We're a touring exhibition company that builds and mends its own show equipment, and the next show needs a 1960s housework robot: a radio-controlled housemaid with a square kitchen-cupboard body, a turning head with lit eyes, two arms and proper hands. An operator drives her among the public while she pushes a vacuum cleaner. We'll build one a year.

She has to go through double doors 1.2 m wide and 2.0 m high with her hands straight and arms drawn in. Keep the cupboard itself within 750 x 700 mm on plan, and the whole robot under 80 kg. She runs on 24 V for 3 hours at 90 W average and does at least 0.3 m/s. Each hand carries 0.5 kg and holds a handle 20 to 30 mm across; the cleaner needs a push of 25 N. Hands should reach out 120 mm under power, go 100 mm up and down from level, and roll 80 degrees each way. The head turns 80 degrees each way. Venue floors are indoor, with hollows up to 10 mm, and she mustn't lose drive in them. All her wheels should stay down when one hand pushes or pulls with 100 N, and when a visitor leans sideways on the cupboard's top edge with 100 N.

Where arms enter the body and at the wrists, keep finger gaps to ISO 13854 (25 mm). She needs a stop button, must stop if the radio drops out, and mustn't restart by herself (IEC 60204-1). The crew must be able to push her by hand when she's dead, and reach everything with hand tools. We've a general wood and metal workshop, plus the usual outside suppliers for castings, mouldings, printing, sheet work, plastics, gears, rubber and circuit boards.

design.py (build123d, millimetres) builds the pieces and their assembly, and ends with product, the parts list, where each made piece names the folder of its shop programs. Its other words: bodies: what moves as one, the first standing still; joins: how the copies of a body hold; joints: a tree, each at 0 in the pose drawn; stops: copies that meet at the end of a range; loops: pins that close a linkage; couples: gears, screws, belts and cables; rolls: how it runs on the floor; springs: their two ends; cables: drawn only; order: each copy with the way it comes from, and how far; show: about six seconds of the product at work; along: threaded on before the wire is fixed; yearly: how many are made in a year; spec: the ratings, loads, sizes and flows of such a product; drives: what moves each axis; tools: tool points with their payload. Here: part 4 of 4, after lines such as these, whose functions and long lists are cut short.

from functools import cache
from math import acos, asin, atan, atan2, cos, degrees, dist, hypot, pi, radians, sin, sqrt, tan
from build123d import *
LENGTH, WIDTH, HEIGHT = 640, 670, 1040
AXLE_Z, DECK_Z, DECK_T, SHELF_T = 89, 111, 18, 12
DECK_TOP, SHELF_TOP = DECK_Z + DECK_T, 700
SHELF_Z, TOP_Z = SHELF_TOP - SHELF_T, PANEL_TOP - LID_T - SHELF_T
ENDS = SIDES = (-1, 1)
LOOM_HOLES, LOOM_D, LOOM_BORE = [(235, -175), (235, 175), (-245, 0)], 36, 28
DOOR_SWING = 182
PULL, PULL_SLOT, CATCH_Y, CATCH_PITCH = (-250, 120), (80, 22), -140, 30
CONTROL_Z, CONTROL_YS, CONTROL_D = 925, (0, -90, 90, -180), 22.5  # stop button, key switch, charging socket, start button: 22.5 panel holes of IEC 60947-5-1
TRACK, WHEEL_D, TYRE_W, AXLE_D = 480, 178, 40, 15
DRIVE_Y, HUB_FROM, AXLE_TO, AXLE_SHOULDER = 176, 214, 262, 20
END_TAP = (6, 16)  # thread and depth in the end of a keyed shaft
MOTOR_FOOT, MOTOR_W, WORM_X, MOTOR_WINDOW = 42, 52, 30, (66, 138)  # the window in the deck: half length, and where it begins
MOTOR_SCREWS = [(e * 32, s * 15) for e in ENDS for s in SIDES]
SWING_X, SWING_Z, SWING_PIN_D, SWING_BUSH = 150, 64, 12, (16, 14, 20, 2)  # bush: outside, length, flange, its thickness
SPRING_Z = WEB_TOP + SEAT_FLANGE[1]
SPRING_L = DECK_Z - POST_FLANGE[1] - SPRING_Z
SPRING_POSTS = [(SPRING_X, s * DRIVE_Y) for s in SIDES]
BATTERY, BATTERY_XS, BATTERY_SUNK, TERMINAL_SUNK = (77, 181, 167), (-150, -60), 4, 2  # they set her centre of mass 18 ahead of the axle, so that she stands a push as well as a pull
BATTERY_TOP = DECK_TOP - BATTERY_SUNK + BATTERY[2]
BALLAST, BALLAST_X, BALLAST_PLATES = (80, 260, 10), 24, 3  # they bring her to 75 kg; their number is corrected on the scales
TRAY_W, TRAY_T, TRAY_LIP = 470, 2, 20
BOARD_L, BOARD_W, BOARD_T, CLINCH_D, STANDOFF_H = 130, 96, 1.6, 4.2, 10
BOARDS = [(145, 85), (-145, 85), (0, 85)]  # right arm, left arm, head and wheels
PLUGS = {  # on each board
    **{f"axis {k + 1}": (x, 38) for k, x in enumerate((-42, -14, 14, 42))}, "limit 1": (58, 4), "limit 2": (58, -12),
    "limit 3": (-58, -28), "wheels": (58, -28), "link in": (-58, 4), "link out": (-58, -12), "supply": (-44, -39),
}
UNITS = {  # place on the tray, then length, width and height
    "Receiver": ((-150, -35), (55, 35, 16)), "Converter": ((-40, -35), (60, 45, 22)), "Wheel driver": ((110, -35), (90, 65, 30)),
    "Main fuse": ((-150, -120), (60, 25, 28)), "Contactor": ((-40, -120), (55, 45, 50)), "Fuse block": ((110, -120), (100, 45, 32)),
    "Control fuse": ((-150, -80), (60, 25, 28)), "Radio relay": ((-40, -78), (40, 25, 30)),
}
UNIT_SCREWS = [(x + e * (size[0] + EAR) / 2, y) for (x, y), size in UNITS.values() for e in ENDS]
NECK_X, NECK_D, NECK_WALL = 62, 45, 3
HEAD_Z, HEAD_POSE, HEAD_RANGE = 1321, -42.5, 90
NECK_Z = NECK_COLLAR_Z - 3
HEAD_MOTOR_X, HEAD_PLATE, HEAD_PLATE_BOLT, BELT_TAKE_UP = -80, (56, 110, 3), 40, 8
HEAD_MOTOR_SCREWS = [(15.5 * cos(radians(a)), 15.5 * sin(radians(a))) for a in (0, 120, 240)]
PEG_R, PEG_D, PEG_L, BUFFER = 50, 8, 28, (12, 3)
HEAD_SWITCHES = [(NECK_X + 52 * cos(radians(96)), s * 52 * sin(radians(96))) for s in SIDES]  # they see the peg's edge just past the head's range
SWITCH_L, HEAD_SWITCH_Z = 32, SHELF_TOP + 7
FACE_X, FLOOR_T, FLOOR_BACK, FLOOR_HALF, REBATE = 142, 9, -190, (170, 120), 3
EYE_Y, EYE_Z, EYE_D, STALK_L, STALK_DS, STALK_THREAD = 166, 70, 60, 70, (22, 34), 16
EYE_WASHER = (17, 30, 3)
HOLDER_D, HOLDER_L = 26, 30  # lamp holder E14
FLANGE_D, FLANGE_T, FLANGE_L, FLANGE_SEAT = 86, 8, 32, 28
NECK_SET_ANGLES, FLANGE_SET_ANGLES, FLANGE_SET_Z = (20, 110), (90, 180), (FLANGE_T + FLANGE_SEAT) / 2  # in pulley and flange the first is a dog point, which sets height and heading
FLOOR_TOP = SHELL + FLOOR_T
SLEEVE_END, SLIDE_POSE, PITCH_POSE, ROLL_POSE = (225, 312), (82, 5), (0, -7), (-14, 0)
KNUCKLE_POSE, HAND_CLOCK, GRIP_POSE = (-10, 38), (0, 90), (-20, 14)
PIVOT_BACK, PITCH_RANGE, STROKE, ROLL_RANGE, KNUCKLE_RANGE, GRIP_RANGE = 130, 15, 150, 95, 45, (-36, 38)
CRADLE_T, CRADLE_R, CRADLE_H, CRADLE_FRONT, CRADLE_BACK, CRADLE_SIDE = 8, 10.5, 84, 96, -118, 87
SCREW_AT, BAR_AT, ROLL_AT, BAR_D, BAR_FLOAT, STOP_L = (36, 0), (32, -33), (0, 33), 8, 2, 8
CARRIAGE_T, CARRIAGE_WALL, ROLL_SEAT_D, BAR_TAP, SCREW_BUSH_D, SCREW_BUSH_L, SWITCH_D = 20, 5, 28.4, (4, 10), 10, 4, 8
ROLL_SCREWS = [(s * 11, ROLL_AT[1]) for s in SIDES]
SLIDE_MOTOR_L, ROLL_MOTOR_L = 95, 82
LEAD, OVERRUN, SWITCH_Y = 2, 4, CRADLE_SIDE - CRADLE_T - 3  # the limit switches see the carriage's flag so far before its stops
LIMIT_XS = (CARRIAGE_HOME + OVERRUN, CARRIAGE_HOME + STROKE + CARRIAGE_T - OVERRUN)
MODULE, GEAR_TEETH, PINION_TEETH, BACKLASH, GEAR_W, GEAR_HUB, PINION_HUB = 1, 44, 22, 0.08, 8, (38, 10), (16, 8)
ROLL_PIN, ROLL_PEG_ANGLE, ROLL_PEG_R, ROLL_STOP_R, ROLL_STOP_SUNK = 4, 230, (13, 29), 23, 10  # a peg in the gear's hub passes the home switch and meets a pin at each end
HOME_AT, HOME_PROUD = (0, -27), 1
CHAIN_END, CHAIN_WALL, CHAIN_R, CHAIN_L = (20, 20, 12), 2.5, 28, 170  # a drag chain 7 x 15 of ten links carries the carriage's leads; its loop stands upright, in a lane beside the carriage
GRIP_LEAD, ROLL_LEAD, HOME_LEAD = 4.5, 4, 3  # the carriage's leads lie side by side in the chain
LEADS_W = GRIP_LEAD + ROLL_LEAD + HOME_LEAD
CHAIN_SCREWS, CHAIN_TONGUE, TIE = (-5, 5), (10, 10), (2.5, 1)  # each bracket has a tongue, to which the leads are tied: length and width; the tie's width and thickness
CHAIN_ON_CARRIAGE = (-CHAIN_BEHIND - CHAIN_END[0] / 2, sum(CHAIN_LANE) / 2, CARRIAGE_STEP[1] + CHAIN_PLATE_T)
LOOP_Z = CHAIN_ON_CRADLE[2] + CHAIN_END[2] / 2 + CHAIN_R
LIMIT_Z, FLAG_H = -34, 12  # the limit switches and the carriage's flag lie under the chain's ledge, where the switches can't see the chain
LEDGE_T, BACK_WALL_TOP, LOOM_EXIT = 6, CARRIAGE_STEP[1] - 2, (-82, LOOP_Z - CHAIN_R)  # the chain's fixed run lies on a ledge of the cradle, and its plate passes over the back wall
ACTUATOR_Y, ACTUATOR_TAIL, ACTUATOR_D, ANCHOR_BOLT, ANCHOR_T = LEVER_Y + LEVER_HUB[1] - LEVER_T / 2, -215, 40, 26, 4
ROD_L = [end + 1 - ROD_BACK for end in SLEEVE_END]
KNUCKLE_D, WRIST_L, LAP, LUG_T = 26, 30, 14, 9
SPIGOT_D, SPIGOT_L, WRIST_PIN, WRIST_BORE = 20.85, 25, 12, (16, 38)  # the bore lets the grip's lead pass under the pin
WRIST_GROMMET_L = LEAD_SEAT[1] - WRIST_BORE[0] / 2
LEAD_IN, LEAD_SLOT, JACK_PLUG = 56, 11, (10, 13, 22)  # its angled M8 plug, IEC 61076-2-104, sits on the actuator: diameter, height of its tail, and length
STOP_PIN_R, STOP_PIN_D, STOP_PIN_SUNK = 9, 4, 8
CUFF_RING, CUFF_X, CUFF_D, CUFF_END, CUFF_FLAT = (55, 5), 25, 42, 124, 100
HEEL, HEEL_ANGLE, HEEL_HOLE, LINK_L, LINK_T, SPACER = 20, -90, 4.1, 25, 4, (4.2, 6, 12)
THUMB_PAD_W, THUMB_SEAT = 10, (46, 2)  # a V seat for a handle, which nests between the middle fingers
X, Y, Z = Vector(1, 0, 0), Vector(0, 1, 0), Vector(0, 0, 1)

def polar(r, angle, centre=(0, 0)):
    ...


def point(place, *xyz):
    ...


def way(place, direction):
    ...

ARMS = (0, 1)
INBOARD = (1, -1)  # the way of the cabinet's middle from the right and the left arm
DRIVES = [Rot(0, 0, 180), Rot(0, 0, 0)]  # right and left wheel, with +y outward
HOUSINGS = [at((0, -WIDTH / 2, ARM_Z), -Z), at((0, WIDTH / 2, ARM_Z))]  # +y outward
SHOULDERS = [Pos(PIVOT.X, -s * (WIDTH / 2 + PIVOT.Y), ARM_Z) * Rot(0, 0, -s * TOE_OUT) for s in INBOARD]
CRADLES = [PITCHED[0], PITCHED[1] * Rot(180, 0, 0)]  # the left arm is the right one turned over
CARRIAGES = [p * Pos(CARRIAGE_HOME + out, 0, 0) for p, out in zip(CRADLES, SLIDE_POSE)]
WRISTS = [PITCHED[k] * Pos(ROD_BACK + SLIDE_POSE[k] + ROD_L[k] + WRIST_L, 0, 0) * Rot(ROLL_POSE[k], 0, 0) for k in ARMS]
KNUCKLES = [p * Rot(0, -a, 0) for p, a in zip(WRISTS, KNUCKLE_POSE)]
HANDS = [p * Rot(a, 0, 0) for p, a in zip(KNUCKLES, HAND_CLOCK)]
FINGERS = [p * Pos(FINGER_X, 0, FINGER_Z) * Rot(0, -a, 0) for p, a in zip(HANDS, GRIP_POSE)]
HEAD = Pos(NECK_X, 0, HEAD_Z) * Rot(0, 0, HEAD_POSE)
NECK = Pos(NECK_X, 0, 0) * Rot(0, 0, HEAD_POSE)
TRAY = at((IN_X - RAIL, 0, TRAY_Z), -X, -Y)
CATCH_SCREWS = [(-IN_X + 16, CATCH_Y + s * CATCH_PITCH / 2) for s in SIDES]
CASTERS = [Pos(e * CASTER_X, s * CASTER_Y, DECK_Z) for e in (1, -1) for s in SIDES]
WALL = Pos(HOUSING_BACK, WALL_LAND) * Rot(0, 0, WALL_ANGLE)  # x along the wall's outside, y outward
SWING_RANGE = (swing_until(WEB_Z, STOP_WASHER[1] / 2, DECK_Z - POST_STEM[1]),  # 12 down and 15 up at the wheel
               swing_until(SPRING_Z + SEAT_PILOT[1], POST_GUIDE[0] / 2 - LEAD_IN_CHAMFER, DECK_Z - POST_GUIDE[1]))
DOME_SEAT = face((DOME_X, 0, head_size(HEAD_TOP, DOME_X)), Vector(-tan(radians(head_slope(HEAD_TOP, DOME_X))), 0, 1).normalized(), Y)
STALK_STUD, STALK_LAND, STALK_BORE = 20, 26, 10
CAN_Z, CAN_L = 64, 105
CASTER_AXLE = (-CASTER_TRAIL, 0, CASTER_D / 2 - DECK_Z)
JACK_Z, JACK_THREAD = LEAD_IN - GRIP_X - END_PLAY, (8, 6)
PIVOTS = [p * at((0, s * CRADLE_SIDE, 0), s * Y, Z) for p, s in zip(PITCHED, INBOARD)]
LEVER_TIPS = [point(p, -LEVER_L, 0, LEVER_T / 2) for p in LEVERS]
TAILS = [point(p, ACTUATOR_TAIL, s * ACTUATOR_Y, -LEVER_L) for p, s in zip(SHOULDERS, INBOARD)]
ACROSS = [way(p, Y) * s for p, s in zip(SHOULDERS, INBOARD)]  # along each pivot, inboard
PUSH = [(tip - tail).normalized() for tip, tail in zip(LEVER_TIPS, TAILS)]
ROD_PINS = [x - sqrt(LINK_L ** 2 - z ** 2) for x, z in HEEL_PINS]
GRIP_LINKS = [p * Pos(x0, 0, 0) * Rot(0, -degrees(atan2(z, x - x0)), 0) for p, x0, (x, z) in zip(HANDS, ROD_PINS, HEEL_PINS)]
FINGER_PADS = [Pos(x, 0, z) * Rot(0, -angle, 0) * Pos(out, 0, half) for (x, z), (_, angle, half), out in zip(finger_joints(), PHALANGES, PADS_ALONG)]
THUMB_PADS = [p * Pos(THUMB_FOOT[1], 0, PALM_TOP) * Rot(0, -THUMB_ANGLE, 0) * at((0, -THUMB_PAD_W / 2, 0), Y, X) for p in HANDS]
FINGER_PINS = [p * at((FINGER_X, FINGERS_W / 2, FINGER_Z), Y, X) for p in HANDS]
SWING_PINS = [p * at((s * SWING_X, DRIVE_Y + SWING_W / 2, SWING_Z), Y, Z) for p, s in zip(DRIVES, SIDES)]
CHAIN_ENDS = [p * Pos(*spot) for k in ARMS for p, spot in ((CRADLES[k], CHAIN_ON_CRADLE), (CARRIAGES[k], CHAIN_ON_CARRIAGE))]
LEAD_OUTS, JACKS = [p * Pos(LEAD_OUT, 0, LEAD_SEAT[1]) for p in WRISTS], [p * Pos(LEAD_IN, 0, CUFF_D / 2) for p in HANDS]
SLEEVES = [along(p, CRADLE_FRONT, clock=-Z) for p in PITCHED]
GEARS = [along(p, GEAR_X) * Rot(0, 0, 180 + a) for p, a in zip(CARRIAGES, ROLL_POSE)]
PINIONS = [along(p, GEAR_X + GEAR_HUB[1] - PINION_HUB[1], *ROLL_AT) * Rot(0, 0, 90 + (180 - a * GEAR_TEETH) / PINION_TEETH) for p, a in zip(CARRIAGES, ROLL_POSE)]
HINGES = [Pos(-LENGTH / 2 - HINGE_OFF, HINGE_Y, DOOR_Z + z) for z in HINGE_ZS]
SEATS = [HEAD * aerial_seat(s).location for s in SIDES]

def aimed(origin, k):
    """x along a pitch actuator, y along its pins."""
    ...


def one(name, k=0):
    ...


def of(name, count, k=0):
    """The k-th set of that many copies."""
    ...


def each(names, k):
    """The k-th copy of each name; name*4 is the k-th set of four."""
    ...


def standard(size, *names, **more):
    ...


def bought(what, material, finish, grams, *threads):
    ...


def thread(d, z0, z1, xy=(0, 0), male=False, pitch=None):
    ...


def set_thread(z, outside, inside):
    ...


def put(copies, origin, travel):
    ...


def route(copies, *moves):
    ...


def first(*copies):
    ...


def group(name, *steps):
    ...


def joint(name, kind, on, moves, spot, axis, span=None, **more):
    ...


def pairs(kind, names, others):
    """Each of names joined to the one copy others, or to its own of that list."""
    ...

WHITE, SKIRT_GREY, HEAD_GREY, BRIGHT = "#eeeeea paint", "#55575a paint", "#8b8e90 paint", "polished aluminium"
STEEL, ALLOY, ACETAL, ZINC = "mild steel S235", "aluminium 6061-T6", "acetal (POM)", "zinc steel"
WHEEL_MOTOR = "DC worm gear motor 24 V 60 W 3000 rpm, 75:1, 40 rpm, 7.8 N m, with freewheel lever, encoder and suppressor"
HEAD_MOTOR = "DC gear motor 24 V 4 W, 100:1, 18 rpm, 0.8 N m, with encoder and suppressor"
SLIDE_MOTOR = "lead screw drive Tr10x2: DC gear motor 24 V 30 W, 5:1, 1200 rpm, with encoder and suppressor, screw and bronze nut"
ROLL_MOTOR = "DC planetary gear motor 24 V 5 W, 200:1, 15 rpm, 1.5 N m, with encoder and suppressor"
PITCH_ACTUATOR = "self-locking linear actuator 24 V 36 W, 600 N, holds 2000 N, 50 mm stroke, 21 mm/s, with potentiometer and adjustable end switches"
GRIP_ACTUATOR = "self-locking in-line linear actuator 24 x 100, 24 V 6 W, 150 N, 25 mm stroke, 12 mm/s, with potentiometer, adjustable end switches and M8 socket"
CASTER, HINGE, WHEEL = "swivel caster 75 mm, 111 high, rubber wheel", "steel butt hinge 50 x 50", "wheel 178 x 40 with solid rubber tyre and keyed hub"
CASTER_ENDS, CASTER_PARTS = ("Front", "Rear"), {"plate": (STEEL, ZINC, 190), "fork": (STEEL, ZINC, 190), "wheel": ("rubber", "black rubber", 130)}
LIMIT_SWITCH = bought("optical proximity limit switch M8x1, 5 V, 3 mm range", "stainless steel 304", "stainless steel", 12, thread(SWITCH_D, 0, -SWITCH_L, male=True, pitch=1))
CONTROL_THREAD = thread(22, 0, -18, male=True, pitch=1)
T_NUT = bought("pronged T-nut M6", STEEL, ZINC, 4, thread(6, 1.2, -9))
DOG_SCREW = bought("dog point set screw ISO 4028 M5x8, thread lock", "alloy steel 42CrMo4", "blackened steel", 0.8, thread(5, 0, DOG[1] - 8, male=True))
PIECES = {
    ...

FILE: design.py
    **standard("ISO4026 M4x5, thread lock", "Motor pulley screw", "Pinion screw", "Stop collar screw"),
    **standard("ISO4026 M5x8, thread lock", "Neck screw", "Flange set screw"), **standard("ISO4026 M4x6, thread lock", "Collar screw"),
    **standard("WOOD 4x35", "Frame screw"), **standard("WOOD 3x20", "Hinge screw"), **standard("WOOD 3x16", "Bush screw"),
    **standard("WOOD 3x16", "Lid screw", finish=WHITE), **standard("WOOD 3.5x20", "Skirt screw", finish=SKIRT_GREY), **standard("WOOD 3x20", "Wall screw", finish=WHITE),
    **standard("TAPPING 3.5x25", "Housing screw", "Tray screw", "Stop block screw"), **standard("TAPPING 3.5x16", "Dome screw"), **standard("TAPPING 3.5x13", "Catch screw"), **standard("TAPPING 3.5x9.5", "Hatch screw"),
    **standard("ISO7089 M16", "Eye washer"), **standard("ISO7089 M8", "Knuckle washer"), **standard("ISO7089 M6", "Deck washer", "Ballast washer"), **standard("ISO7089 M5", "Flange washer"),
    **standard("ISO10511 M4", "Tie nut"), **standard("CLINCH M3", "Clinch nut"), **standard("FOOT 12x3", "Head buffer"),
    **standard("ISO4032 M4", "Aerial nut"), **standard("ISO4035 M8x1", "Head switch nut", "Slide switch nut", "Home switch nut"), **standard("ISO4035 M16x1.5", "Eye nut"),
    **standard("ISO2338 4x24", "Wrist pin"), **standard("ISO2338 4x10", "Link pin"), **standard("ISO2338 3x8", "Guide pin"), **standard(f"ISO2338 {PEG_D}x{PEG_L}", "Stop peg"),
    **standard(f"ISO2338 {STOP_PIN_D}x12", "Knuckle stop pin"), **standard(f"ISO2338 {ROLL_PIN}x16", "Roll peg"), **standard(f"ISO2338 {ROLL_PIN}x18", "Roll stop pin"),
    **standard("DIN6799 5", "Clevis clip", "Finger clip"), **standard("DIN6799 10", "Swing clip"), **standard(f"STANDOFF M3x{STANDOFF_H}", "Standoff"),
    "Deck T-nut": T_NUT, "Shelf T-nut": T_NUT, "Head limit switch": LIMIT_SWITCH, "Slide limit switch": LIMIT_SWITCH, "Roll home switch": LIMIT_SWITCH,
    "Gear screw": DOG_SCREW, "Pulley dog screw": DOG_SCREW, "Flange dog screw": DOG_SCREW,
    "Spring post washer": bought("large washer ISO 7093 M8", STEEL, ZINC, 6), "Stop washer": bought("mudguard washer 6.4 x 30 x 1.5", STEEL, ZINC, 8),
    **{f"{end} caster {part}": bought(CASTER, *more) for end in CASTER_ENDS for part, more in CASTER_PARTS.items()},
    **dict.fromkeys(("Axle key", "Lever key"), bought("parallel key DIN 6885 A 5x5x22", "steel C45", "steel", 4)),
    "Wheel hub": bought(WHEEL, "aluminium A380", "aluminium", 520), "Tyre": bought(WHEEL, "rubber", "black rubber", 560),
    **dict.fromkeys(("Wheel washer", "Pedestal washer", "Swing block washer", "Lever washer"), bought("large washer DIN 440 M6", STEEL, ZINC, 5.5)),
    "Swing bush": bought("flanged sintered bronze bush 12 x 16 x 16", "sintered bronze", "bronze", 11), "Swing pin": bought("grooved clevis pin 12 x 78", "steel C45", ZINC, 78),
    "Wheel motor": bought(WHEEL_MOTOR, "aluminium A380", "black paint", 2000, *(thread(6, -MOTOR_FOOT, 10 - MOTOR_FOOT, xy) for xy in MOTOR_SCREWS)),
    "Wheel motor shaft": bought(WHEEL_MOTOR, "steel C45", "steel", 200, thread(END_TAP[0], AXLE_TO - DRIVE_Y, AXLE_TO - DRIVE_Y - END_TAP[1])),
    "Battery": bought("sealed lead-acid battery 12 V 18 Ah", "ABS", "dark grey plastic", 5700),
    "Battery pad": bought("self-adhesive foam strip 20 x 5", "foam", "black foam", 2),
    "Wrist plug": bought("angled M8 cable plug, five poles, with 2 m lead of 5 x 0.25 mm2, 4.5 across", "PA6-GF30", "black plastic", 6, thread(JACK_THREAD[0], 0, JACK_THREAD[1], pitch=1)),
    "Wrist grommet": bought("rubber grommet for an 8 hole and a 4.5 mm lead", "rubber", "black rubber", 0.3),
    "Chain bracket": bought("end bracket with tie tongue of a drag chain 7 x 15, R28, ten links", "PA6-GF30", "black plastic", 3),
    "Cable tie": bought("cable tie 2.5 x 100", "PA6", "black plastic", 0.2),
    "Finger pivot pin": bought("grooved clevis pin 6 x 87", "stainless steel 303", "stainless steel", 20), "Finger spacer": bought("round spacer 6 x 4.2 x 12", "stainless steel 303", "stainless steel", 1.4),
    "Loom grommet": bought("rubber grommet for a 36 hole", "rubber", "black rubber", 8),
    **dict.fromkeys(("Rod grommet", "Cradle grommet"), bought("rubber grommet for a 21 hole", "rubber", "black rubber", 2)), "Neck grommet": bought("rubber grommet for a 39 hole", "rubber", "black rubber", 5),
    "Frame leaf": bought(HINGE, STEEL, ZINC, 22), "Door leaf": bought(HINGE, STEEL, ZINC, 18),
    "Magnetic catch": bought("magnetic door catch, 20 N, with interlock switch 24 V 0.5 A", "ABS", "white plastic", 22), "Strike plate": bought("strike plate of the magnetic catch", STEEL, ZINC, 4),
    "Stop button": bought("latching emergency stop button, 22 mm, 24 V 6 A", "PA6-GF30", "#c0281e plastic", 55, CONTROL_THREAD),
    "Key switch": bought("key switch, 22 mm, 24 V 6 A", "zinc", "chrome", 60, CONTROL_THREAD),
    "Start button": bought("push button, normally open, 22 mm, 24 V 6 A", "PA6-GF30", "#2e7d3a plastic", 35, CONTROL_THREAD),
    "Charging socket": bought("charging socket with break contact, 22 mm, 24 V 5 A", "PA6-GF30", "black plastic", 30, CONTROL_THREAD),
    "Control nut": bought("ring nut M22x1", "zinc", "zinc", 6, thread(22, 0, 5, pitch=1)),
    "Receiver": bought("radio control receiver 12 V, 16 channels, serial output with fail-safe", "ABS", "black plastic", 40),
    "Converter": bought("DC converter 24 V to 12 V 2 A", "aluminium 6063-T6", "aluminium", 90),
    "Wheel driver": bought("two-channel motor driver 24 V 2 x 12 A with current limit and encoder inputs", "aluminium 6063-T6", "black anodised aluminium", 180),
    "Main fuse": bought("fuse holder with 20 A fuse", "PA6-GF30", "black plastic", 45), "Control fuse": bought("fuse holder with 5 A fuse", "PA6-GF30", "black plastic", 45),
    "Contactor": bought("contactor 24 V 40 A with auxiliary contact and coil diode", "PA6-GF30", "grey plastic", 160),
    "Radio relay": bought("radio control switch relay 12 V, contact 24 V 5 A, closed only while its channel holds", "PA6-GF30", "black plastic", 25),
    "Fuse block": bought("six-way blade fuse block with return bus, 15 A and 5 A fuses", "PA6-GF30", "black plastic", 130),
    "Head motor": bought(HEAD_MOTOR, STEEL, "steel", 230, *(thread(3, 0, -7, xy) for xy in HEAD_MOTOR_SCREWS)),
    "Head motor shaft": bought(HEAD_MOTOR, "steel C45", "steel", 9),
    "Head belt": bought("round polyurethane belt 5 mm, welded endless", "TPU", "#d9822b rubber", 13),
    "Lamp holder": bought("lamp holder E14", "bakelite", "black plastic", 15, thread(14, 0, -21, pitch=2.82)),
    "Eye lamp": bought("clear globe lamp G60, E14, 24 V 3 W", "glass", "clear", 25, thread(14, 0, -20, male=True, pitch=2.82)),
    "Aerial washer": bought("rubber washer 4 x 12 x 2", "rubber", "black rubber", 1),
    "Pivot bush": bought("flanged sintered bronze bush 18 x 22 x 18", "sintered bronze", "bronze", 18),
    "Lead screw bush": bought("flanged sintered bronze bush 6 x 10 x 6", "sintered bronze", "bronze", 3),
    "Pitch actuator": bought(PITCH_ACTUATOR, "aluminium 6063-T6", "aluminium", 780), "Pitch actuator rod": bought(PITCH_ACTUATOR, "aluminium 6063-T6", "steel", 90),
    "Actuator anchor": bought("mounting bracket for the linear actuator", STEEL, ZINC, 170), "Clevis pin": bought("grooved clevis pin 6 x 23", "steel C45", ZINC, 6),
    "Stop collar": bought("shaft collar DIN 705 A 8", STEEL, "blackened steel", 9, set_thread(STOP_L / 2, 16, BAR_D)),
    "Slide motor": bought(SLIDE_MOTOR, STEEL, "steel", 400),
    "Lead screw": bought(SLIDE_MOTOR, "stainless steel 304", "steel", 110), "Lead nut": bought(SLIDE_MOTOR, "phosphor bronze", "bronze", 30),
    "Roll motor": bought(ROLL_MOTOR, STEEL, "steel", 190, *(thread(3, 0, -7, (y, 0)) for y, _ in ROLL_SCREWS)),
    "Roll motor shaft": bought(ROLL_MOTOR, "steel C45", "steel", 8),
    "Grip actuator": bought(GRIP_ACTUATOR, "aluminium 6063-T6", "black anodised aluminium", 140,
                            {**thread(JACK_THREAD[0], 0, 0, male=True, pitch=1), "from": [0, CUFF_D / 2, JACK_Z], "to": [0, CUFF_D / 2 + JACK_THREAD[1], JACK_Z]}),
    "Grip actuator rod": bought(GRIP_ACTUATOR, "aluminium 6063-T6", "steel", 14),
}

BODIES = {
    "cabinet": ["Deck-1"],
    "door": each("Door; Door ledge*2; Door leaf*2; Hinge screw*4; Strike plate", 0),
    "head": each("Neck; Neck grommet; Neck pulley; Neck collar; Neck screw*3; Pulley dog screw; Stop peg; Lower shell; Upper shell; Head floor; Neck flange; Flange washer*4; Flange screw*4;"
                 "Flange dog screw; Flange set screw;"
                 "Head hatch; Hatch screw*4; Face panel; Face square; Eye stalk*2; Eye washer*2; Eye nut*2; Lamp holder*2; Eye lamp*2; Aerial base*2; Aerial*2; Aerial washer*2; Aerial nut*2; Head dome; Dome screw", 0),
    "head motor": each("Head motor shaft; Motor pulley; Motor pulley screw", 0),
}
JOINTS = [
    joint("head turn", "hinge", "cabinet", "head", (NECK_X, 0, SHELF_TOP), Z, (-HEAD_RANGE - HEAD_POSE, HEAD_RANGE - HEAD_POSE)),
    joint("head motor", "hinge", "cabinet", "head motor", (HEAD_MOTOR_X, 0, SHELF_TOP), Z),
    joint("door", "hinge", "cabinet", "door", HINGES[0].position, -Z, (0, DOOR_SWING), holds_by=["Strike plate-1", "Magnetic catch-1"]),
]
COUPLES = [{"follows": "head motor", "drive": "head turn", "between": ["Motor pulley-1", "Neck pulley-1"], "belt": "Head belt-1"}]
DRIVEN = [{"joint": "head turn", "by": ["Head motor-1", "Head motor shaft-1"], "rated": 1, "peak": 2, "speed": 36}]
STOPS = [{"joint": "door", "at": 0, "between": ["Door-1", "Rail-2"]}, {"joint": "door", "at": DOOR_SWING, "between": ["Door leaf-1", "Frame leaf-1"]}]
LOOPS, TOOLS, SPRINGS = [], [], []

JOINS = [
    *pairs("press", of("Deck T-nut", 30), "Deck-1"), *pairs("press", of("Shelf T-nut", 6), "Shelf-1"),  # they hold by prongs, which aren't drawn
    *pairs("press", of("Loom grommet", 3), "Shelf-1"), ["Neck grommet-1", "Neck-1", "press"],  # all grommets hold by lips or ribs, which aren't drawn
    *pairs("press", of("Standoff", 12) + of("Clinch nut", len(UNIT_SCREWS)), "Tray-1"),
    *([rail, post, "glue"] for k, end in enumerate(("Rear post", "Front post")) for rail in each("Bottom rail; Rail*3", k) for post in of(end, 2)),
    *([one("Side panel", k), one(post, k), "glue"] for k in ARMS for post in ("Rear post", "Front post")),
    *pairs("glue", of("Front post", 2), "Front panel-1"), *pairs("glue", of("Rear post", 2), "Rear panel-1"),
    *([panel, board, "glue"] for panel in ("Front panel-1", *of("Side panel", 2)) for board in ("Shelf-1", "Top plate-1")),
    ["Stop block-1", "Shelf-1", "glue"], *pairs("glue", of("Head buffer", 2), "Stop block-1"),
    *pairs("glue", of("Side bead", 2) + of("End bead", 2), of("Side panel", 2) + ["Rear panel-1", "Front panel-1"]),
    *pairs("glue", of("Recess block", 2), of("Front post", 2)), *pairs("glue", of("Recess block", 2) + ["Slot backing-1"], "Front panel-1"),
    *pairs("glue", of("Battery pad", 2), of("Battery", 2)), *pairs("glue", ["Lid rim-1", "Felt ring-1"], "Lid-1"), *pairs("glue", of("Door ledge", 2) + ["Strike plate-1"], "Door-1"),
    ["Stop peg-1", "Neck pulley-1", "press"], ["Face square-1", "Face panel-1", "glue"], *pairs("glue", of("Lamp holder", 2), of("Eye stalk", 2)),
    *pairs("glue", ["Head floor-1", "Face panel-1", "Upper shell-1"], "Lower shell-1"), *pairs("glue", ["Head floor-1", "Upper shell-1"], "Face panel-1"),
]

SIDE_NAMES = ("right", "left")
CASTER_NAMES = [(f"{end.lower()} {side} caster", end, k) for end in CASTER_ENDS for k, side in enumerate(SIDE_NAMES)]
for (name, end, k), place in zip(CASTER_NAMES, CASTERS):
    BODIES |= {name: each(f"{end} caster fork", k), f"{name} wheel": each(f"{end} caster wheel", k)}
    JOINTS += [joint(f"{name} swivel", "hinge", "cabinet", name, place.position, Z), joint(f"{name} wheel", "hinge", name, f"{name} wheel", point(place, *CASTER_AXLE), Y)]

for k, side in enumerate(SIDE_NAMES):
    rod, sleeve = f"{side.title()} rod-1", f"{side.title()} sleeve-1"
    ahead, pivot_at, knuckle_at = way(CRADLES[k], X), CRADLES[k].position, WRISTS[k].position
    brackets = [each("Chain bracket; Chain bracket screw*2; Cable tie", 2 * k + i) for i in range(2)]
    lift, hand_x, hand_y = way(SHOULDERS[k], -Y), way(HANDS[k], X), way(HANDS[k], Y)
    BODIES |= {
        f"{side} swing arm": each("Swing arm; Swing pin; Swing clip; Spring seat; Wheel motor; Wheel motor screw*4", k),
        f"{side} wheel": each("Wheel motor shaft; Axle key; Wheel hub; Tyre; Wheel washer; Wheel screw", k),
        f"{side} cradle": [sleeve, *brackets[0], *each("Cradle grommet; Gear cover; Cover screw*3; Long cover screw", k),
                           *each("Cradle; Arm pivot; Pivot screw*4; Pitch lever; Lever key; Lever washer; Lever screw; Sleeve socket; Socket screw*4; Rod guide*2; Guide pin; Ferrule; Guide bar; Bar screw*2;"
                                 "Stop collar*2; Stop collar screw*2; Slide limit switch*2; Slide switch nut*2; Slide motor; Slide motor screw*2; Lead screw bush", k)],
        f"{side} pitch actuator": each("Pitch actuator", k),
        f"{side} pitch rod": [one("Pitch actuator rod", k), one("Clevis pin", 2 * k), one("Clevis clip", 2 * k)],
        f"{side} lead screw": each("Lead screw", k),
        f"{side} carriage": [*brackets[1], *each("Carriage; Chain plate; Chain plate screw*2; Lead nut; Lead nut screw*2; Roll motor; Roll motor screw*2; Roll stop pin*2; Roll home switch; Home switch nut", k)],
        f"{side} roll pinion": each("Roll motor shaft; Roll pinion; Pinion screw", k),
        f"{side} rod": [rod, *each("Roll gear; Gear screw; Roll peg; Rod collar; Collar screw; Rod grommet; Wrist collar; Wrist pin; Wrist grommet;"
                                   "Knuckle stop pin; Knuckle bush; Knuckle washer; Knuckle screw", k)],
        f"{side} hand": each("Knuckle; Cuff; Cuff screw*4; Grip actuator; Actuator screw; Wrist plug; Palm; Palm screw*2; Finger pivot pin; Finger clip; Finger pin screw; Thumb; Thumb pad; Thumb screw*2", k),
        f"{side} fingers": each("Finger*4; Finger pad*12; Finger spacer*3; Tie bolt; Tie nut", k),
        f"{side} grip rod": each("Grip actuator rod; Link pin", k),
        f"{side} grip link": each("Grip link", k),
    }
    slide_span = (-SLIDE_POSE[k], STROKE - SLIDE_POSE[k])
    roll_span = (-ROLL_RANGE - ROLL_POSE[k], ROLL_RANGE - ROLL_POSE[k])
    knuckle_span = (-KNUCKLE_RANGE - KNUCKLE_POSE[k], KNUCKLE_RANGE - KNUCKLE_POSE[k])
    JOINTS += [
        joint(f"{side} wheel swing", "hinge", "cabinet", f"{side} swing arm", (SWING_X, SIDES[k] * DRIVE_Y, SWING_Z), Y, SWING_RANGE),  # the wheel drops into a dip, or where a sill lifts the casters
        joint(f"{side} wheel", "hinge", f"{side} swing arm", f"{side} wheel", point(DRIVES[k], 0, TRACK / 2, AXLE_Z), Y),
        joint(f"{side} arm pitch", "hinge", "cabinet", f"{side} cradle", pivot_at, lift, (-PITCH_RANGE - PITCH_POSE[k], PITCH_RANGE - PITCH_POSE[k])),
        joint(f"{side} pitch actuator swing", "hinge", "cabinet", f"{side} pitch actuator", TAILS[k], lift),
        joint(f"{side} pitch actuator stroke", "slide", f"{side} pitch actuator", f"{side} pitch rod", LEVER_TIPS[k], PUSH[k]),
        joint(f"{side} arm slide", "slide", f"{side} cradle", f"{side} carriage", pivot_at, ahead, slide_span),
        joint(f"{side} lead screw", "hinge", f"{side} cradle", f"{side} lead screw", point(CRADLES[k], CRADLE_BACK, *SCREW_AT), ahead),
        joint(f"{side} wrist roll", "hinge", f"{side} carriage", f"{side} rod", CARRIAGES[k].position, ahead, roll_span),
        joint(f"{side} roll pinion", "hinge", f"{side} carriage", f"{side} roll pinion", point(CARRIAGES[k], CARRIAGE_T, *ROLL_AT), ahead),
        joint(f"{side} wrist knuckle", "hinge", f"{side} rod", f"{side} hand", knuckle_at, way(WRISTS[k], -Y), knuckle_span, holds_by=each("Knuckle; Knuckle bush", k)),
        joint(f"{side} grip", "hinge", f"{side} hand", f"{side} fingers", FINGERS[k].position, -hand_y, [a - GRIP_POSE[k] for a in GRIP_RANGE]),
        joint(f"{side} grip actuator stroke", "slide", f"{side} hand", f"{side} grip rod", point(HANDS[k], ROD_PINS[k], 0, 0), hand_x),
        joint(f"{side} grip link", "hinge", f"{side} grip rod", f"{side} grip link", point(HANDS[k], ROD_PINS[k], 0, 0), hand_y),
    ]
    LOOPS += [
        {"between": [f"{side} pitch rod", f"{side} cradle"], "at": list(LEVER_TIPS[k]), "axis": list(lift)},
        {"between": [f"{side} grip link", f"{side} fingers"], "at": list(point(GRIP_LINKS[k], LINK_L, 0, 0)), "axis": list(hand_y)},
    ]
    COUPLES += [
        {"follows": f"{side} lead screw", "drive": f"{side} arm slide", "ratio": -360 / LEAD, "between": each("Lead screw; Lead nut", k), "unit": True},
        {"follows": f"{side} roll pinion", "drive": f"{side} wrist roll", "ratio": -GEAR_TEETH / PINION_TEETH, "between": each("Roll pinion; Roll gear", k)},
    ]
    DRIVEN += [
        {"joint": f"{side} wheel", "by": each("Wheel motor; Wheel motor shaft", k), "rated": 5, "peak": 15, "speed": 240},
        {"joint": f"{side} arm pitch", "by": each("Pitch actuator; Pitch actuator rod", k), "rated": 46, "peak": 48, "speed": 15},
        {"joint": f"{side} arm slide", "by": each("Slide motor; Lead screw", k), "rated": 120, "peak": 150, "speed": 40},
        {"joint": f"{side} wrist roll", "by": each("Roll motor; Roll motor shaft", k), "rated": 2.5, "peak": 4, "speed": 45},
        {"joint": f"{side} grip", "by": each("Grip actuator; Grip actuator rod", k), "rated": 2.3, "peak": 3.4, "speed": 34},
    ]
    STOPS += [{"joint": f"{side} arm slide", "at": end, "between": [one("Carriage", k), collar]} for end, collar in zip(slide_span, of("Stop collar", 2, k))]
    STOPS += [{"joint": f"{side} wrist knuckle", "at": end, "between": each("Knuckle; Knuckle stop pin", k)} for end in knuckle_span]
    STOPS += [{"joint": f"{side} wrist roll", "at": end, "between": [one("Roll peg", k), pin]} for end, pin in zip(roll_span, of("Roll stop pin", 2, k))]
    STOPS += [{"joint": f"{side} wheel swing", "at": end, "between": each(names, k)} for end, names in zip(SWING_RANGE, ("Swing arm; Stop washer", "Spring seat; Spring post"))]
    SPRINGS += [{"copy": one("Wheel spring", k), "from": [f"{side} swing arm", [*SPRING_POSTS[k], SPRING_Z]], "to": ["cabinet", [*SPRING_POSTS[k], SPRING_Z + SPRING_L]]}]
    TOOLS += [{"on": one("Thumb pad", k), "at": list(point(THUMB_PADS[k], *THUMB_SEAT, THUMB_PAD_W / 2)), "payload_kg": 0.5}]
    JOINS += [
        *pairs("press", of("Swing bush", 2, k), one("Swing block", k)), [*each("Spring seat; Swing arm", k), "glue"], [*each("Swing clip; Swing pin", k), "snap"],
        *pairs("press", of("Pivot bush", 2, k), one("Pedestal", k)), [*each("Lead screw bush; Cradle", k), "press"],
        *pairs("glue", each("Housing former*2; Mask; Mouth lip*2", k), one("Housing mouth", k)),
        *pairs("glue", each("Sleeve socket; Ferrule", k), sleeve), *pairs("press", each("Rod guide*2; Guide pin", k), sleeve),
        [*each("Roll peg; Roll gear", k), "press"], *pairs("press", of("Roll stop pin", 2, k), one("Carriage", k)),
        *pairs("press", each("Wrist pin; Rod grommet", k), rod), *pairs("press", each("Wrist pin; Knuckle stop pin; Wrist grommet", k), one("Wrist collar", k)),
        [*each("Cradle grommet; Cradle", k), "press"], *pairs("tie", of("Cable tie", 2, k), of("Chain bracket", 2, k)),
        [*each("Link pin; Grip actuator rod", k), "press"], [*each("Finger clip; Finger pivot pin", k), "snap"],
        *pairs("glue", each("Finger pad*12; Thumb pad", k), each("Finger*4; Finger*4; Finger*4; Thumb", k)), *pairs("snap", of("Clevis clip", 2, k), of("Clevis pin", 2, k)),
    ]

def wheel_steps(k):
    out, bushes = way(DRIVES[k], Y), of("Swing bush", 2, k)
    return [
        group(f"swing block {k + 1}", first(one("Swing block", k)), put(bushes[0], -Y, 20), put(bushes[1], Y, 20)),
        put(f"@swing block {k + 1}", -Z, 20), put(of("Swing block washer", 2, k), Z, 10), put(of("Swing block bolt", 2, k), Z, 45),
        put(one("Spring post", k), -Z, 20), put(one("Spring post washer", k), Z, 10), put(one("Spring post bolt", k), Z, 50), put(one("Wheel spring", k), -Z, 100),
        group(f"wheel drive {k + 1}", first(one("Swing arm", k)), put(one("Spring seat", k), Z, 40), put(each("Wheel motor; Wheel motor shaft", k), Z, 50), put(of("Wheel motor screw", 4, k), -Z, 20),
              put(one("Axle key", k), Z, 10), put(each("Wheel hub; Tyre", k), out, 60), put(one("Wheel washer", k), out, 10), put(one("Wheel screw", k), out, 25)),
        put(f"@wheel drive {k + 1}", -Z, 260), put(one("Swing pin", k), out, 90), put(one("Swing clip", k), way(SWING_PINS[k], Y), 25),
        put(one("Stop washer", k), -Z, 10), put(one("Stop washer screw", k), -Z, 25),
    ]


def arm_steps(k):
    ahead, inboard, above, wrist_y = way(CRADLES[k], X), ACROSS[k], way(CRADLES[k], Z), way(WRISTS[k], Y)
    rod, sleeve = f"{SIDE_NAMES[k].title()} rod-1", f"{SIDE_NAMES[k].title()} sleeve-1"
    guides, stops, bushes, pins, clips = (of(name, 2, k) for name in ("Rod guide", "Stop collar", "Pivot bush", "Clevis pin", "Clevis clip"))
    brackets = [(put(one("Chain bracket", 2 * k + i), above, 10), put(of("Chain bracket screw", 2, 2 * k + i), above, 25)) for i in range(2)]
    cover_screws = of("Cover screw", 3, k)
    return [
        group(f"pedestal {k + 1}", first(one("Pedestal", k)), put(bushes[0], -inboard, 25), put(bushes[1], inboard, 25)),
        put(f"@pedestal {k + 1}", Z, 20), *(route(of(name, 2, k), Z * -150, Y * INBOARD[k] * 120, X * -700) for name in ("Pedestal washer", "Pedestal bolt")),
        put(one("Actuator anchor", k), Z, 20), put(of("Anchor bolt", 2, k), Z, 25),
        group(f"arm {k + 1}", first(one("Cradle", k)), put(one("Arm pivot", k), inboard, 20), put(of("Pivot screw", 4, k), -inboard, 25), put(one("Lead screw bush", k), -ahead, 15),
              put(of("Slide limit switch", 2, k), inboard, 20), put(of("Slide switch nut", 2, k), inboard, 35), put(one("Cradle grommet", k), inboard, 15), *brackets[0],
              group(f"sleeve {k + 1}", first(sleeve), put(guides[0], -ahead, 30), put(guides[1], ahead, 30), put(one("Guide pin", k), way(SLEEVES[k], X), 15),
                    put(one("Ferrule", k), ahead, 30), put(one("Sleeve socket", k), -ahead, 35)),
              put(f"@sleeve {k + 1}", ahead, 20), put(of("Socket screw", 4, k), -ahead, 25),
              group(f"carriage {k + 1}", first(one("Carriage", k)), put(of("Roll stop pin", 2, k), ahead, 20), put(one("Lead nut", k), ahead, 30), put(of("Lead nut screw", 2, k), ahead, 25),
                    put(one("Roll home switch", k), -ahead, 30), put(one("Home switch nut", k), -ahead, 20),
                    put(one("Chain plate", k), above, 10), put(of("Chain plate screw", 2, k), above, 25), *brackets[1],
                    put(each("Roll motor; Roll motor shaft", k), -ahead, 45), put(of("Roll motor screw", 2, k), ahead, 20), put(one("Roll pinion", k), ahead, 25),
                    put(one("Pinion screw", k), way(PINIONS[k], X), 15),
                    group(f"gear {k + 1}", first(one("Roll gear", k)), put(one("Roll peg", k), way(GEARS[k], (*polar(1, ROLL_PEG_ANGLE - 180), 0)), 15)), put(f"@gear {k + 1}", ahead, 30),
                    put(one("Guide bar", k), ahead, 220), put(stops[0], -ahead, 20), put(stops[1], ahead, 40), put(of("Stop collar screw", 2, k), -inboard, 15)),
              put(f"@carriage {k + 1}", -inboard, 130), put(one("Bar screw", 2 * k), -ahead, 25), put(one("Bar screw", 2 * k + 1), ahead, 25),
              put(each("Slide motor; Lead screw", k), -ahead, 220), put(of("Slide motor screw", 2, k), -ahead, 20),
              group(f"rod {k + 1}", first(rod), put(one("Wrist collar", k), ahead, 35), put(one("Wrist pin", k), wrist_y, 35), put(one("Knuckle stop pin", k), wrist_y, 20),
                    put(one("Wrist grommet", k), way(WRISTS[k], Z), 15), put(one("Rod grommet", k), -ahead, 15)),
              put(f"@rod {k + 1}", ahead, ROD_L[k] + 10), put(one("Gear screw", k), way(GEARS[k], X), 20),
              route([one("Rod collar", k)], ahead * -16, inboard * -70), put(one("Collar screw", k), -inboard, 20),
              {"put": of("Cable tie", 2, k), "in_place": "tied"},  # the chain is clipped in, and the leads are laid through it and tied
              put(one("Gear cover", k), ahead, 450), put(cover_screws[:2], -inboard, 20), put(cover_screws[2], -above, 20), put(one("Long cover screw", k), above, 25)),
        put(f"@arm {k + 1}", -inboard, 230), put(one("Lever key", k), way(PIVOTS[k], X), 15), put(one("Pitch lever", k), inboard, 35),
        put(one("Lever washer", k), inboard, 10), put(one("Lever screw", k), inboard, 25),
        route(each("Pitch actuator; Pitch actuator rod", k), Z * 30, PUSH[k] * -40, Z * 300),
        put(pins, inboard, 30), put(clips, Z, 20),
    ]


def housing_steps(k):
    out, ahead = way(HOUSINGS[k] * WALL, Y), way(SHOULDERS[k], X)
    return [
        group(f"mouth {k + 1}", first(one("Housing mouth", k)), put(of("Mouth lip", 2, k), ahead, 10), put(one("Mask", k), -ahead, 10)),
        put(f"@mouth {k + 1}", ahead, 280), put(one("Housing wall", k), out, 60), put(of("Wall screw", 4, k), out, 30),
    ]


def hand_steps(k):
    x, y, z = (way(HANDS[k], axis) for axis in (X, Y, Z))
    pads = [put(of("Finger pad", 4, 3 * k + i), way(FINGERS[k] * place, Z), 10) for i, place in enumerate(FINGER_PADS)]
    spacers, wrist_y = of("Finger spacer", 3, k), way(WRISTS[k], Y)
    return [
        group(f"hand {k + 1}", first(one("Cuff", k)), put(each("Grip actuator; Grip actuator rod", k), -x, 140), put(one("Actuator screw", k), -z, 15),
              put(one("Knuckle", k), -x, 15), put(of("Cuff screw", 4, k), -x, 20), put(one("Grip link", k), x, 20), put(one("Link pin", k), y, 20), put(spacers[1], y, 20),
              put(one("Palm", k), z, 20), put(of("Palm screw", 2, k), z, 30), put(of("Finger", 4, k), x, 40), put(one("Finger pivot pin", k), y, 95), put(one("Finger clip", k), way(FINGER_PINS[k], X), 15),
              put(one("Finger pin screw", k), x, 15), put(spacers[::2], -z, 20), put(one("Tie bolt", k), y, 100), put(one("Tie nut", k), -y, 15),
              *pads, group(f"thumb {k + 1}", first(one("Thumb", k)), put(one("Thumb pad", k), way(THUMB_PADS[k], Y), 10)), put(f"@thumb {k + 1}", z, 40), put(of("Thumb screw", 2, k), z, 20)),
        put(one("Knuckle bush", k), wrist_y, 15), put(f"@hand {k + 1}", wrist_y, 40), put(one("Knuckle washer", k), wrist_y, 10), put(one("Knuckle screw", k), wrist_y, 30),
        put(one("Wrist plug", k), z, 15),
    ]


def head_steps():
    ahead, outs = way(HEAD, X), [way(p, Z) for p in SEATS]
    dome = way(HEAD * DOME_SEAT.location, Z)
    return group(
        "head", first("Lower shell-1"), put("Head floor-1", Z, 110), put("Neck flange-1", Z, 100), put(of("Flange washer", 4), -Z, 10), put(of("Flange screw", 4), -Z, 30),
        put("Neck-1", -Z, 50), put("Neck grommet-1", -Z, 15),
        *(put(name, way(HEAD, (*polar(1, a), 0)), 15) for name, a in zip(("Flange dog screw-1", "Flange set screw-1"), FLANGE_SET_ANGLES)),
        group("face", first("Face panel-1"), put("Face square-1", ahead, 10), put(of("Eye washer", 2), ahead, 10), put(of("Eye stalk", 2), ahead, 30), put(of("Eye nut", 2), -ahead, 20), put(of("Lamp holder", 2), ahead, 40)),
        put("@face", ahead, 50),
        group("cowl", first("Upper shell-1"), put("Head dome-1", dome, 10), put("Dome screw-1", -dome, 30),
              *(step for i, out in enumerate(outs) for step in (put(one("Aerial base", i), out, 10), put(one("Aerial", i), out, 30), put(one("Aerial washer", i), -out, 15), put(one("Aerial nut", i), -out, 15)))),
        put("@cowl", Z, 120), put("Head hatch-1", -Z, 10), put(of("Hatch screw", 4), -Z, 20), put(of("Eye lamp", 2), ahead, 30))


ORDER = [
    first("Deck-1"), put(of("Deck T-nut", 30)[:14], -Z, 20), put(of("Deck T-nut", 30)[14:], Z, 20),
    *wheel_steps(0), *wheel_steps(1),
    *(put([one(f"{end} caster {part}", k) for part in CASTER_PARTS], -Z, 30) for _, end, k in CASTER_NAMES), put(of("Caster bolt", 16), -Z, 25),
    *(put(one("Ballast plate", k), Z, 40) for k in range(BALLAST_PLATES)), put(of("Ballast washer", 2), Z, 10), put(of("Ballast bolt", 2), Z, 60),
    put(of("Battery", 2), Z, 30), put(of("Battery pad", 2), Z, 10), put(of("Battery strap", 2), Z, 190), put(of("Strap bolt", 4), Z, 30),
    *(step for k, (end, out) in enumerate((("Rear", -X), ("Front", X))) for step in (
        group(f"{end.lower()} frame", first(one("Bottom rail", k)), put(of(f"{end} post", 2), -out, 40), put(of("Rail", 3, k)[:2], out, 40)), put(f"@{end.lower()} frame", out, 80))),
    *(route(of(name, 4, k), Z * 60, X * 60 * e) for name in ("Deck washer", "Deck bolt") for k, e in enumerate(ENDS)),
    group("tray", first("Tray-1"), put(of("Standoff", 12) + of("Clinch nut", len(UNIT_SCREWS)), X, 20), put(of("Axis board", 3), -X, 20), put(of("Board screw", 12), -X, 20),
          put([one(name) for name in UNITS], -X, 20), put(of("Unit screw", len(UNIT_SCREWS)), -X, 20)),
    put("@tray", -X, 60), route(of("Tray screw", 4), X * -60, Y * 550),
    group("shelf", first("Shelf-1"), put(of("Shelf T-nut", 6), -Z, 20), put(of("Loom grommet", 3), Z, 20), put("Neck bush-1", Z, 25), put(of("Bush screw", 3), Z, 25),
          put("Stop block-1", Z, 20), put(of("Stop block screw", 2), -Z, 35), put(of("Head buffer", 2), X, 10),
          put(of("Head limit switch", 2), Z, 35), put(of("Head switch nut", 2), Z, 15), put(of("Head switch nut", 2, 1), -Z, 20),
          put("Magnetic catch-1", Z, 10), put(of("Catch screw", 2), Z, 25),
          group("head drive", first("Head motor plate-1"), put(["Head motor-1", "Head motor shaft-1"], -Z, 35), put(of("Head motor screw", 3), Z, 15), put("Motor pulley-1", Z, 30), put("Motor pulley screw-1", X, 15)),
          put("@head drive", Z, 100), put(of("Motor plate bolt", 2), Z, 25)),
    put("@shelf", Z, 420), put(of("Frame screw", 4), Z, 45), put(["Rail-3", "Rail-6"], Z, 40),
    put(of("Recess block", 2), X, 40),
    *(step for k in ARMS for step in (put(one("Side panel", k), way(HOUSINGS[k], Y), 20), put(of("Housing former", 2, k), way(HOUSINGS[k], Y), 20), put(of("Housing screw", 4, k), way(HOUSINGS[k], -Y), 35))),
    *arm_steps(0), *arm_steps(1),
    group("neck pulley", first("Neck pulley-1"), put("Stop peg-1", Z, 35)), put("@neck pulley", Z, 40),
    group("top plate", first("Top plate-1"), put("Neck bush-2", -Z, 25), put(of("Bush screw", 3, 1), -Z, 25)), put("@top plate", Z, 40), put(of("Frame screw", 4, 1), Z, 45),
    group("lid", first("Lid-1"), put("Lid rim-1", Z, 10), put("Felt ring-1", Z, 20)), put("@lid", Z, 30), put(of("Lid screw", 4), Z, 40),
    head_steps(), put("@head", Z, 420), route(["Neck collar-1"], Z * -150, X * -700),
    *(route([name], way(NECK, (*polar(50, a), 0)), Z * 60, X * 400) for name, a in zip(("Pulley dog screw-1", "Neck screw-1"), NECK_SET_ANGLES)),
    *(route([one("Neck screw", i + 1)], way(NECK, (*polar(50, a), 0)), Z * -150, X * -700) for i, a in enumerate(NECK_SET_ANGLES)),
    {"put": ["Head belt-1"], "in_place": "wound"},  # the cord is led round both pulleys and welded
    *housing_steps(0), *housing_steps(1),
    group("front", first("Front panel-1"), put("Slot backing-1", -X, 10)), put("@front", X, 30),
    group("back", first("Rear panel-1"), put(["Stop button-1", "Key switch-1", "Charging socket-1", "Start button-1"], -X, 55), put(of("Control nut", 4), X, 50)), put("@back", -X, 55),
    *(put(one(name, k), out, 20) for name, axis in (("Side bead", Y), ("End bead", X)) for k, out in enumerate((-axis, axis))),
    *(step for i, (skirt, out) in enumerate(zip(each("Side skirt*2; End skirt*2", 0), (-Y, Y, -X, X))) for step in (route([skirt], Z * -10, out * 30), put(of("Skirt screw", 4, i), out, 30))),
    group("door", first("Door-1"), put(of("Door ledge", 2) + ["Strike plate-1"], X, 10), *(put(each("Frame leaf; Door leaf", k), -X, 10) for k in range(2)), put(of("Hinge screw", 4), -X, 30)),
    put("@door", -X, 40), put(of("Hinge screw", 4, 1), -X, 30),
    *hand_steps(0), *hand_steps(1),
]


def cable(d, finish, *stations):
    """Stations are (body, point) or (body, point, heading); without a heading the cable runs on from the last toward the next."""
    spots = [Vector(station[1]) for station in stations]
    runs = [(b - a).normalized() for a, b in zip(spots, spots[1:])]
    headings = [Vector(station[2]) if len(station) > 2 else runs[k - 1] + runs[k] for k, station in enumerate(stations)]
    return {"d": d, "finish": finish, "through": [[station[0], list(spot), list(h.normalized())] for station, spot, h in zip(stations, spots, headings)]}


def fixed(*spot_and_heading):
    return ("cabinet", *spot_and_heading)


def on(body, place, spot, heading=None):
    return (body, point(place, *spot), *([way(place, heading)] if heading else []))


def terminal(name, x=0, y=0):
    (u, v), size = UNITS[name]
    return point(TRAY, u + x, v + y, TRAY_T + size[2])


def plug(board, name, x=0):
    return point(TRAY, BOARDS[board][0] + PLUGS[name][0] + x, BOARDS[board][1] + PLUGS[name][1], STANDOFF_H + BOARD_T)


def jumper(d, finish, a, b, out=190):
    """An arch between two things on the tray."""
    return cable(d, finish, fixed(a, -X), fixed((out, (a.Y + b.Y) / 2, (a.Z + b.Z) / 2), b - a), fixed(b, X))


def post(e, s):
    return Vector(BATTERY_XS[e > 0] + e * 26, s * 73, BATTERY_TOP - TERMINAL_SUNK)


def control(k, y=0):
    return Vector(-LENGTH / 2 + 45, CONTROL_YS[k] + y, CONTROL_Z)


def catch(y):
    return Vector(CATCH_SCREWS[0][0] - 10, CATCH_Y + y, SHELF_TOP + 14)


def to_the_back(d, finish, start, y, *ends):
    """From the tray, under the neck and up through the shelf."""
    hole = LOOM_HOLES[2][0]
    return cable(d, finish, fixed(start, -X), fixed((120, y + 30, 450)), fixed((hole + 60, y, 560)), fixed((hole, y, SHELF_Z - 15), Z), fixed((hole, y, SHELF_TOP + 15), Z), *ends)


def to_the_socket(y):
    return fixed((-225, 50 + y, CONTROL_Z - 70)), fixed(control(2, y), -X)


def arm_cables(k):
    side, s, (hole_x, hole_y) = SIDE_NAMES[k], INBOARD[k], LOOM_HOLES[k]
    cradle, carriage, rod, hand = (f"{side} {name}" for name in ("cradle", "carriage", "rod", "hand"))
    half, slide_tail, roll_tail = CHAIN_END[0] / 2, CRADLE_BACK - SLIDE_MOTOR_L, CARRIAGE_T - CARRIAGE_WALL - ROLL_MOTOR_L
    fixed_end, moving_end, middle, tongue = *CHAIN_ENDS[2 * k:2 * k + 2], CHAIN_END[2] / 2, -half - CHAIN_TONGUE[0]
    bend = half + (CHAIN_L - pi * CHAIN_R + STROKE / 2) / 2  # the loop's centre at full stroke, from the fixed bracket

    def rise(name, lane):
        start, (x, y) = plug(k, name), polar(10 * (lane < 6), 60 * lane, (hole_x, hole_y))
        return fixed(start, -X), fixed((x - 22, (start.Y + y) / 2, (start.Z + SHELF_Z) / 2 - 8)), fixed((x, y, SHELF_Z - 2), Z), fixed((x, y, SHELF_TOP + 12), Z)

    def inside(x, y, z):
        return fixed(point(SHOULDERS[k], x, s * y, z))

    def chain(dy):
        """From the cradle's bracket, round the drag chain, to the carriage's."""
        loop = ((half, 0, X), (bend, 0, X), (bend + CHAIN_R, CHAIN_R, Z), (bend, 2 * CHAIN_R, -X))
        return (*(on(cradle, fixed_end, (x, dy, middle + z), heading) for x, z, heading in loop), on(carriage, moving_end, (half, dy, middle), -X))

    def to_the_carriage(name, lane, dy):
        """Through the cradle's grommet, the first tie, the chain and the second tie, and over the slide motor to the roll motor's tail."""
        (x, z), tied = LOOM_EXIT, CHAIN_WALL + 2.5
        return (*rise(name, lane), inside(50, 225 + 2 * dy, -25 * s), inside(-55, 200 + dy, z * s), *(on(cradle, CRADLES[k], (x + dy, y, z), -Y) for y in (CRADLE_SIDE + 40, CRADLE_SIDE - CRADLE_T)),
                on(cradle, fixed_end, (tongue, dy, tied), X), *chain(dy), on(carriage, moving_end, (tongue, dy, tied), -X), on(carriage, CARRIAGES[k], (roll_tail - 14 - dy, 34, CHAIN_ON_CARRIAGE[2] + 6), (-1, -2, 0)))

    return [
        cable(5, GREY_LEAD, *rise("axis 1", 3), inside(60, 220, -70), inside(-120, 220, -70), on(f"{side} pitch actuator", aimed(TAILS[k], k), (40, ACTUATOR_D / 2, 0), -Y)),
        cable(5, GREY_LEAD, *rise("axis 2", 2), inside(70, 215, -45), inside(-190, 165, -5), on(cradle, CRADLES[k], (slide_tail - 45, SCREW_AT[0] + 35, 0), -Y),
              on(cradle, CRADLES[k], (slide_tail, *SCREW_AT), X)),
        *(cable(3, BLACK_LEAD, *rise(name, lane), inside(x / 2 + 70, 205, 35), on(cradle, CRADLES[k], (x, CRADLE_SIDE + 60, LOOP_Z), -Y), on(cradle, CRADLES[k], (x, SWITCH_Y + SWITCH_L, LIMIT_Z), -Y))
          for name, lane, x in zip(("limit 1", "limit 2"), (4, 5), LIMIT_XS)),
        cable(CHAIN_END[2], "black plastic", *chain(0)),
        cable(HOME_LEAD, BLACK_LEAD, *to_the_carriage("limit 3", 6, (LEADS_W - HOME_LEAD) / 2), on(carriage, CARRIAGES[k], (roll_tail - 26, 4, 18), -Z), on(carriage, CARRIAGES[k], (-45, 0, -24), X),
              on(carriage, CARRIAGES[k], (HOME_PROUD - SWITCH_L + CARRIAGE_T, *HOME_AT), X)),
        cable(ROLL_LEAD, GREY_LEAD, *to_the_carriage("axis 3", 1, (GRIP_LEAD - HOME_LEAD) / 2), on(carriage, CARRIAGES[k], (roll_tail - 20, 14, ROLL_AT[1] + 3), -Y), on(carriage, CARRIAGES[k], (roll_tail, *ROLL_AT), X)),
        cable(GRIP_LEAD, BLACK_LEAD, *to_the_carriage("axis 4", 0, (GRIP_LEAD - LEADS_W) / 2), on(carriage, CARRIAGES[k], (roll_tail - 20, 8, 18), -Z), on(carriage, CARRIAGES[k], (-45, 0, 0), X),
              on(carriage, CARRIAGES[k], (-20, 0, 0), X), on(rod, WRISTS[k], (-WRIST_L - SPIGOT_L - 30, 0, -2), X), on(rod, WRISTS[k], (-WRIST_L - WRIST_PIN, 0, -5), X),
              on(rod, LEAD_OUTS[k], (0, 0, -WRIST_GROMMET_L), Z), on(rod, LEAD_OUTS[k], (0, 0, 1), Z), on(hand, KNUCKLES[k] * Rot(HAND_CLOCK[k] / 2, 0, 0), (10, 0, 36)),
              on(hand, JACKS[k], (-JACK_PLUG[2], 0, JACK_PLUG[1]), X)),
    ]


def eye_cable(name, s):
    return cable(4, BLACK_LEAD, fixed(plug(2, name), -X), fixed((150, 12 * s, NECK_Z - 110), -X), on("head", NECK, (0, 7 * s, NECK_Z - 5), Z), on("head", HEAD, (0, 7 * s, FLOOR_TOP + FLANGE_L), Z),
                 on("head", HEAD, (30, 90 * s, EYE_Z + 20)), on("head", HEAD, (FACE_X - STALK_STUD - 10, s * EYE_Y, EYE_Z), X), on("head", HEAD, (FACE_X + EYE_WASHER[2] + STALK_L - HOLDER_L, s * EYE_Y, EYE_Z), X))


RED_LEAD, BLACK_LEAD, GREY_LEAD = "#b3261e rubber", "black rubber", "grey rubber"
WHEEL_LEADS = [point(p, WORM_X, DRIVE_Y, AXLE_Z + CAN_Z + CAN_L) for p in DRIVES]

# Battery rail: two 12 V 18 Ah batteries in series, 24 V, through the 20 A main fuse, on 2.5 mm2; the minus goes to the fuse block's return bus.
# Charging, 24 V 3 A from a charger outside: socket to the 5 A control fuse and to the return bus, on 0.75 mm2.
# Stop circuit, 24 V 0.2 A: control fuse, charging socket's break contact, key switch, stop button, door catch's switch, start button, contactor coil, return bus.
#   The contactor's auxiliary contact, in series with the radio relay's, bridges the start button; the relay opens when the signal is lost. After any break she stays off until start is pressed (IEC 60204-1).
#   The contactor feeds every drive, so nothing runs while the door is open; through it the wheel motors' freewheel levers are reached.
# Drive rail, 24 V: contactor to fuse block; 15 A to the wheel driver, 5 A to each axis board and to the converter, each on a two-core lead with its return.
# 12 V 2 A: converter to receiver, and on to the radio relay. 5 V 0.5 A: each board's own regulator, for its controller, encoders, potentiometers and limit switches.
# Wheel motors, 3.5 A, limited to 7 A: the wheel driver's two channels, each with its encoder in the same cable.
# Each board limits axis 1 to 1.5 A, axis 2 to about 0.5 A, at which a slide gives 50 N, and axes 3 and 4 to 0.28 A, and reads the current of axes 1 and 4, which it switches off when they stall.
# Boards 1 and 2, right and left arm: axis 1 pitch actuator 1.5 A, axis 2 slide motor 1.25 A, axis 3 roll motor 0.21 A, axis 4 grip actuator 0.25 A;
#   each cable holds the motor's two leads and its encoder or potentiometer; limit 1 and 2 are the slide's switches, limit 3 the roll's home switch.
#   The cores are 0.25 mm2 to pitch, slide and grip, and 0.14 mm2 to roll, head and switches; the boards' supplies are 0.5 mm2.
#   The leads to the carriage are threaded with bare crimp contacts, and get their housings at the board; the grip's lead plugs into its actuator.
# Board 3: axis 1 and 2 eye lamps, axis 3 head motor 0.17 A, limit 1 and 2 the head's switches, wheels the wheel driver's commands.
# The receiver's serial line runs from board to board, through a buffer on each; each stops its drives when it falls silent.
# The batteries' lugs have rubber boots, and each loom is tied above and below its grommet in the shelf; neither is drawn
CABLES = [
    cable(5, BLACK_LEAD, fixed(post(-1, -1), Z), fixed((sum(BATTERY_XS) / 2, -60, BATTERY_TOP + 60), X), fixed(post(1, -1), -Z)),
    cable(5, RED_LEAD, fixed(post(1, 1), Z), fixed((60, 110, 375)), fixed(terminal("Main fuse", -18), X)),
    cable(5, BLACK_LEAD, fixed(post(-1, 1), Z), fixed((-60, 0, 400)), fixed((170, -130, 380)), fixed(terminal("Fuse block", 38, -12), X)),
    jumper(5, RED_LEAD, terminal("Main fuse", 18), terminal("Contactor", -16)),
    jumper(5, RED_LEAD, terminal("Contactor", 16), terminal("Fuse block", -38, -12)),
    jumper(7, BLACK_LEAD, terminal("Fuse block", 0, -10), terminal("Wheel driver", 0, 0), 200),
    *(jumper(4, RED_LEAD, terminal("Fuse block", x, 12), plug(k, "supply"), out) for k, x, out in ((0, 35, 180), (1, -22, 160), (2, -10, 175))),
    jumper(4, RED_LEAD, terminal("Fuse block", -36, 12), terminal("Converter", 18), 200),
    jumper(3, RED_LEAD, terminal("Converter", -18), terminal("Receiver", 16), 220),
    jumper(3, GREY_LEAD, terminal("Receiver", 0, -10), terminal("Radio relay", -14, 4), 225),
    jumper(3, RED_LEAD, terminal("Contactor", 16, 12), terminal("Radio relay", 14, 6), 205),
    jumper(3, GREY_LEAD, terminal("Receiver", -16), plug(1, "link in"), 220),
    jumper(3, GREY_LEAD, plug(1, "link out"), plug(2, "link in"), 215),
    jumper(3, GREY_LEAD, plug(2, "link out"), plug(0, "link in"), 205),
    jumper(3, GREY_LEAD, plug(2, "wheels"), terminal("Wheel driver", -30, 20), 215),
    *(cable(7, BLACK_LEAD, fixed(terminal("Wheel driver", x, -15), -X), fixed((130, end.Y, 450)), (f"{side} swing arm", end, -Z)) for side, x, end in zip(SIDE_NAMES, (30, -30), WHEEL_LEADS)),
    jumper(5, RED_LEAD, terminal("Main fuse"), terminal("Control fuse", -18), 205),
    to_the_back(4, RED_LEAD, terminal("Control fuse", 18), 8, *to_the_socket(6)),
    to_the_back(4, BLACK_LEAD, terminal("Fuse block", 20, 12), 0, *to_the_socket(0)),
    cable(3, RED_LEAD, fixed(control(2, -6), X), fixed((-200, 0, CONTROL_Z + 25), -Y), fixed(control(1, -4), -X)),
    cable(3, RED_LEAD, fixed(control(1, 4), X), fixed((-240, -45, CONTROL_Z), Y), fixed(control(0, -4), -X)),
    cable(3, RED_LEAD, fixed(control(0, 4), X), fixed((-225, -60, 840)), fixed((-280, CATCH_Y - 8, 755)), fixed(catch(-8), -Z)),
    cable(3, RED_LEAD, fixed(catch(8), Z), fixed((-235, CONTROL_YS[3] + 15, 850)), fixed(control(3, -4), -X)),
    to_the_back(4, RED_LEAD, terminal("Contactor", 0, 12), -8, fixed((-215, -110, 850)), fixed(control(3, 4), -X)),
    jumper(3, BLACK_LEAD, terminal("Contactor", 0, -12), terminal("Fuse block", 20, -12), 170),
    cable(5, GREY_LEAD, fixed(plug(2, "axis 3"), -X), fixed((120, 70, 570)), fixed((HEAD_MOTOR_X + 50, 10, SHELF_TOP - 135)), fixed((HEAD_MOTOR_X, 0, SHELF_TOP - 85), Z)),
    *(cable(3, BLACK_LEAD, fixed(plug(2, name), -X), fixed((130, y, 600)), fixed((x, y, HEAD_SWITCH_Z - SWITCH_L), Z)) for name, (x, y) in zip(("limit 1", "limit 2"), HEAD_SWITCHES)),
    eye_cable("axis 1", 1), eye_cable("axis 2", -1),
    *arm_cables(0), *arm_cables(1),
]

product = {
    "name": "Domestic housework robot",
    "yearly": 1,
    "pieces": PIECES, "bodies": BODIES, "joins": JOINS, "joints": JOINTS, "stops": STOPS, "loops": LOOPS, "couples": COUPLES, "springs": SPRINGS, "drives": DRIVEN, "tools": TOOLS,
    "rolls": {"along": [1, 0, 0], "wheels": [["right wheel", "Tyre-1"], ["left wheel", "Tyre-2"], *([f"{name} wheel", one(f"{end} caster wheel", k)] for name, end, k in CASTER_NAMES)]},
    "cables": CABLES,
    "order": ORDER,
    "show": [
        {"move": {"roll": 400, "head turn": -HEAD_POSE, "left arm pitch": -PITCH_POSE[1], "left arm slide": 55, "right arm slide": 55, "right arm pitch": -12}, "seconds": 1.5},
        {"light": True, "seconds": 0.3},
        {"move": {"roll": 100, "head turn": 100, "left arm slide": 120, "right grip": 52}, "seconds": 1.7},
        {"move": {"roll": 450, "head turn": 45, "left arm slide": 50, "left wrist roll": -30, "right arm pitch": 14, "right wrist roll": 85, "right arm slide": -20}, "seconds": 2},
        {"move": {"roll": 0, "head turn": 0, "left arm slide": 0, "left wrist roll": 0, "left grip": -35, "right wrist roll": 25, "right grip": 0}, "seconds": 1.4},
    ],
    "spec": {"grams": 75000, "volts": 24, "watts": 90, "run_hours": 3},
}
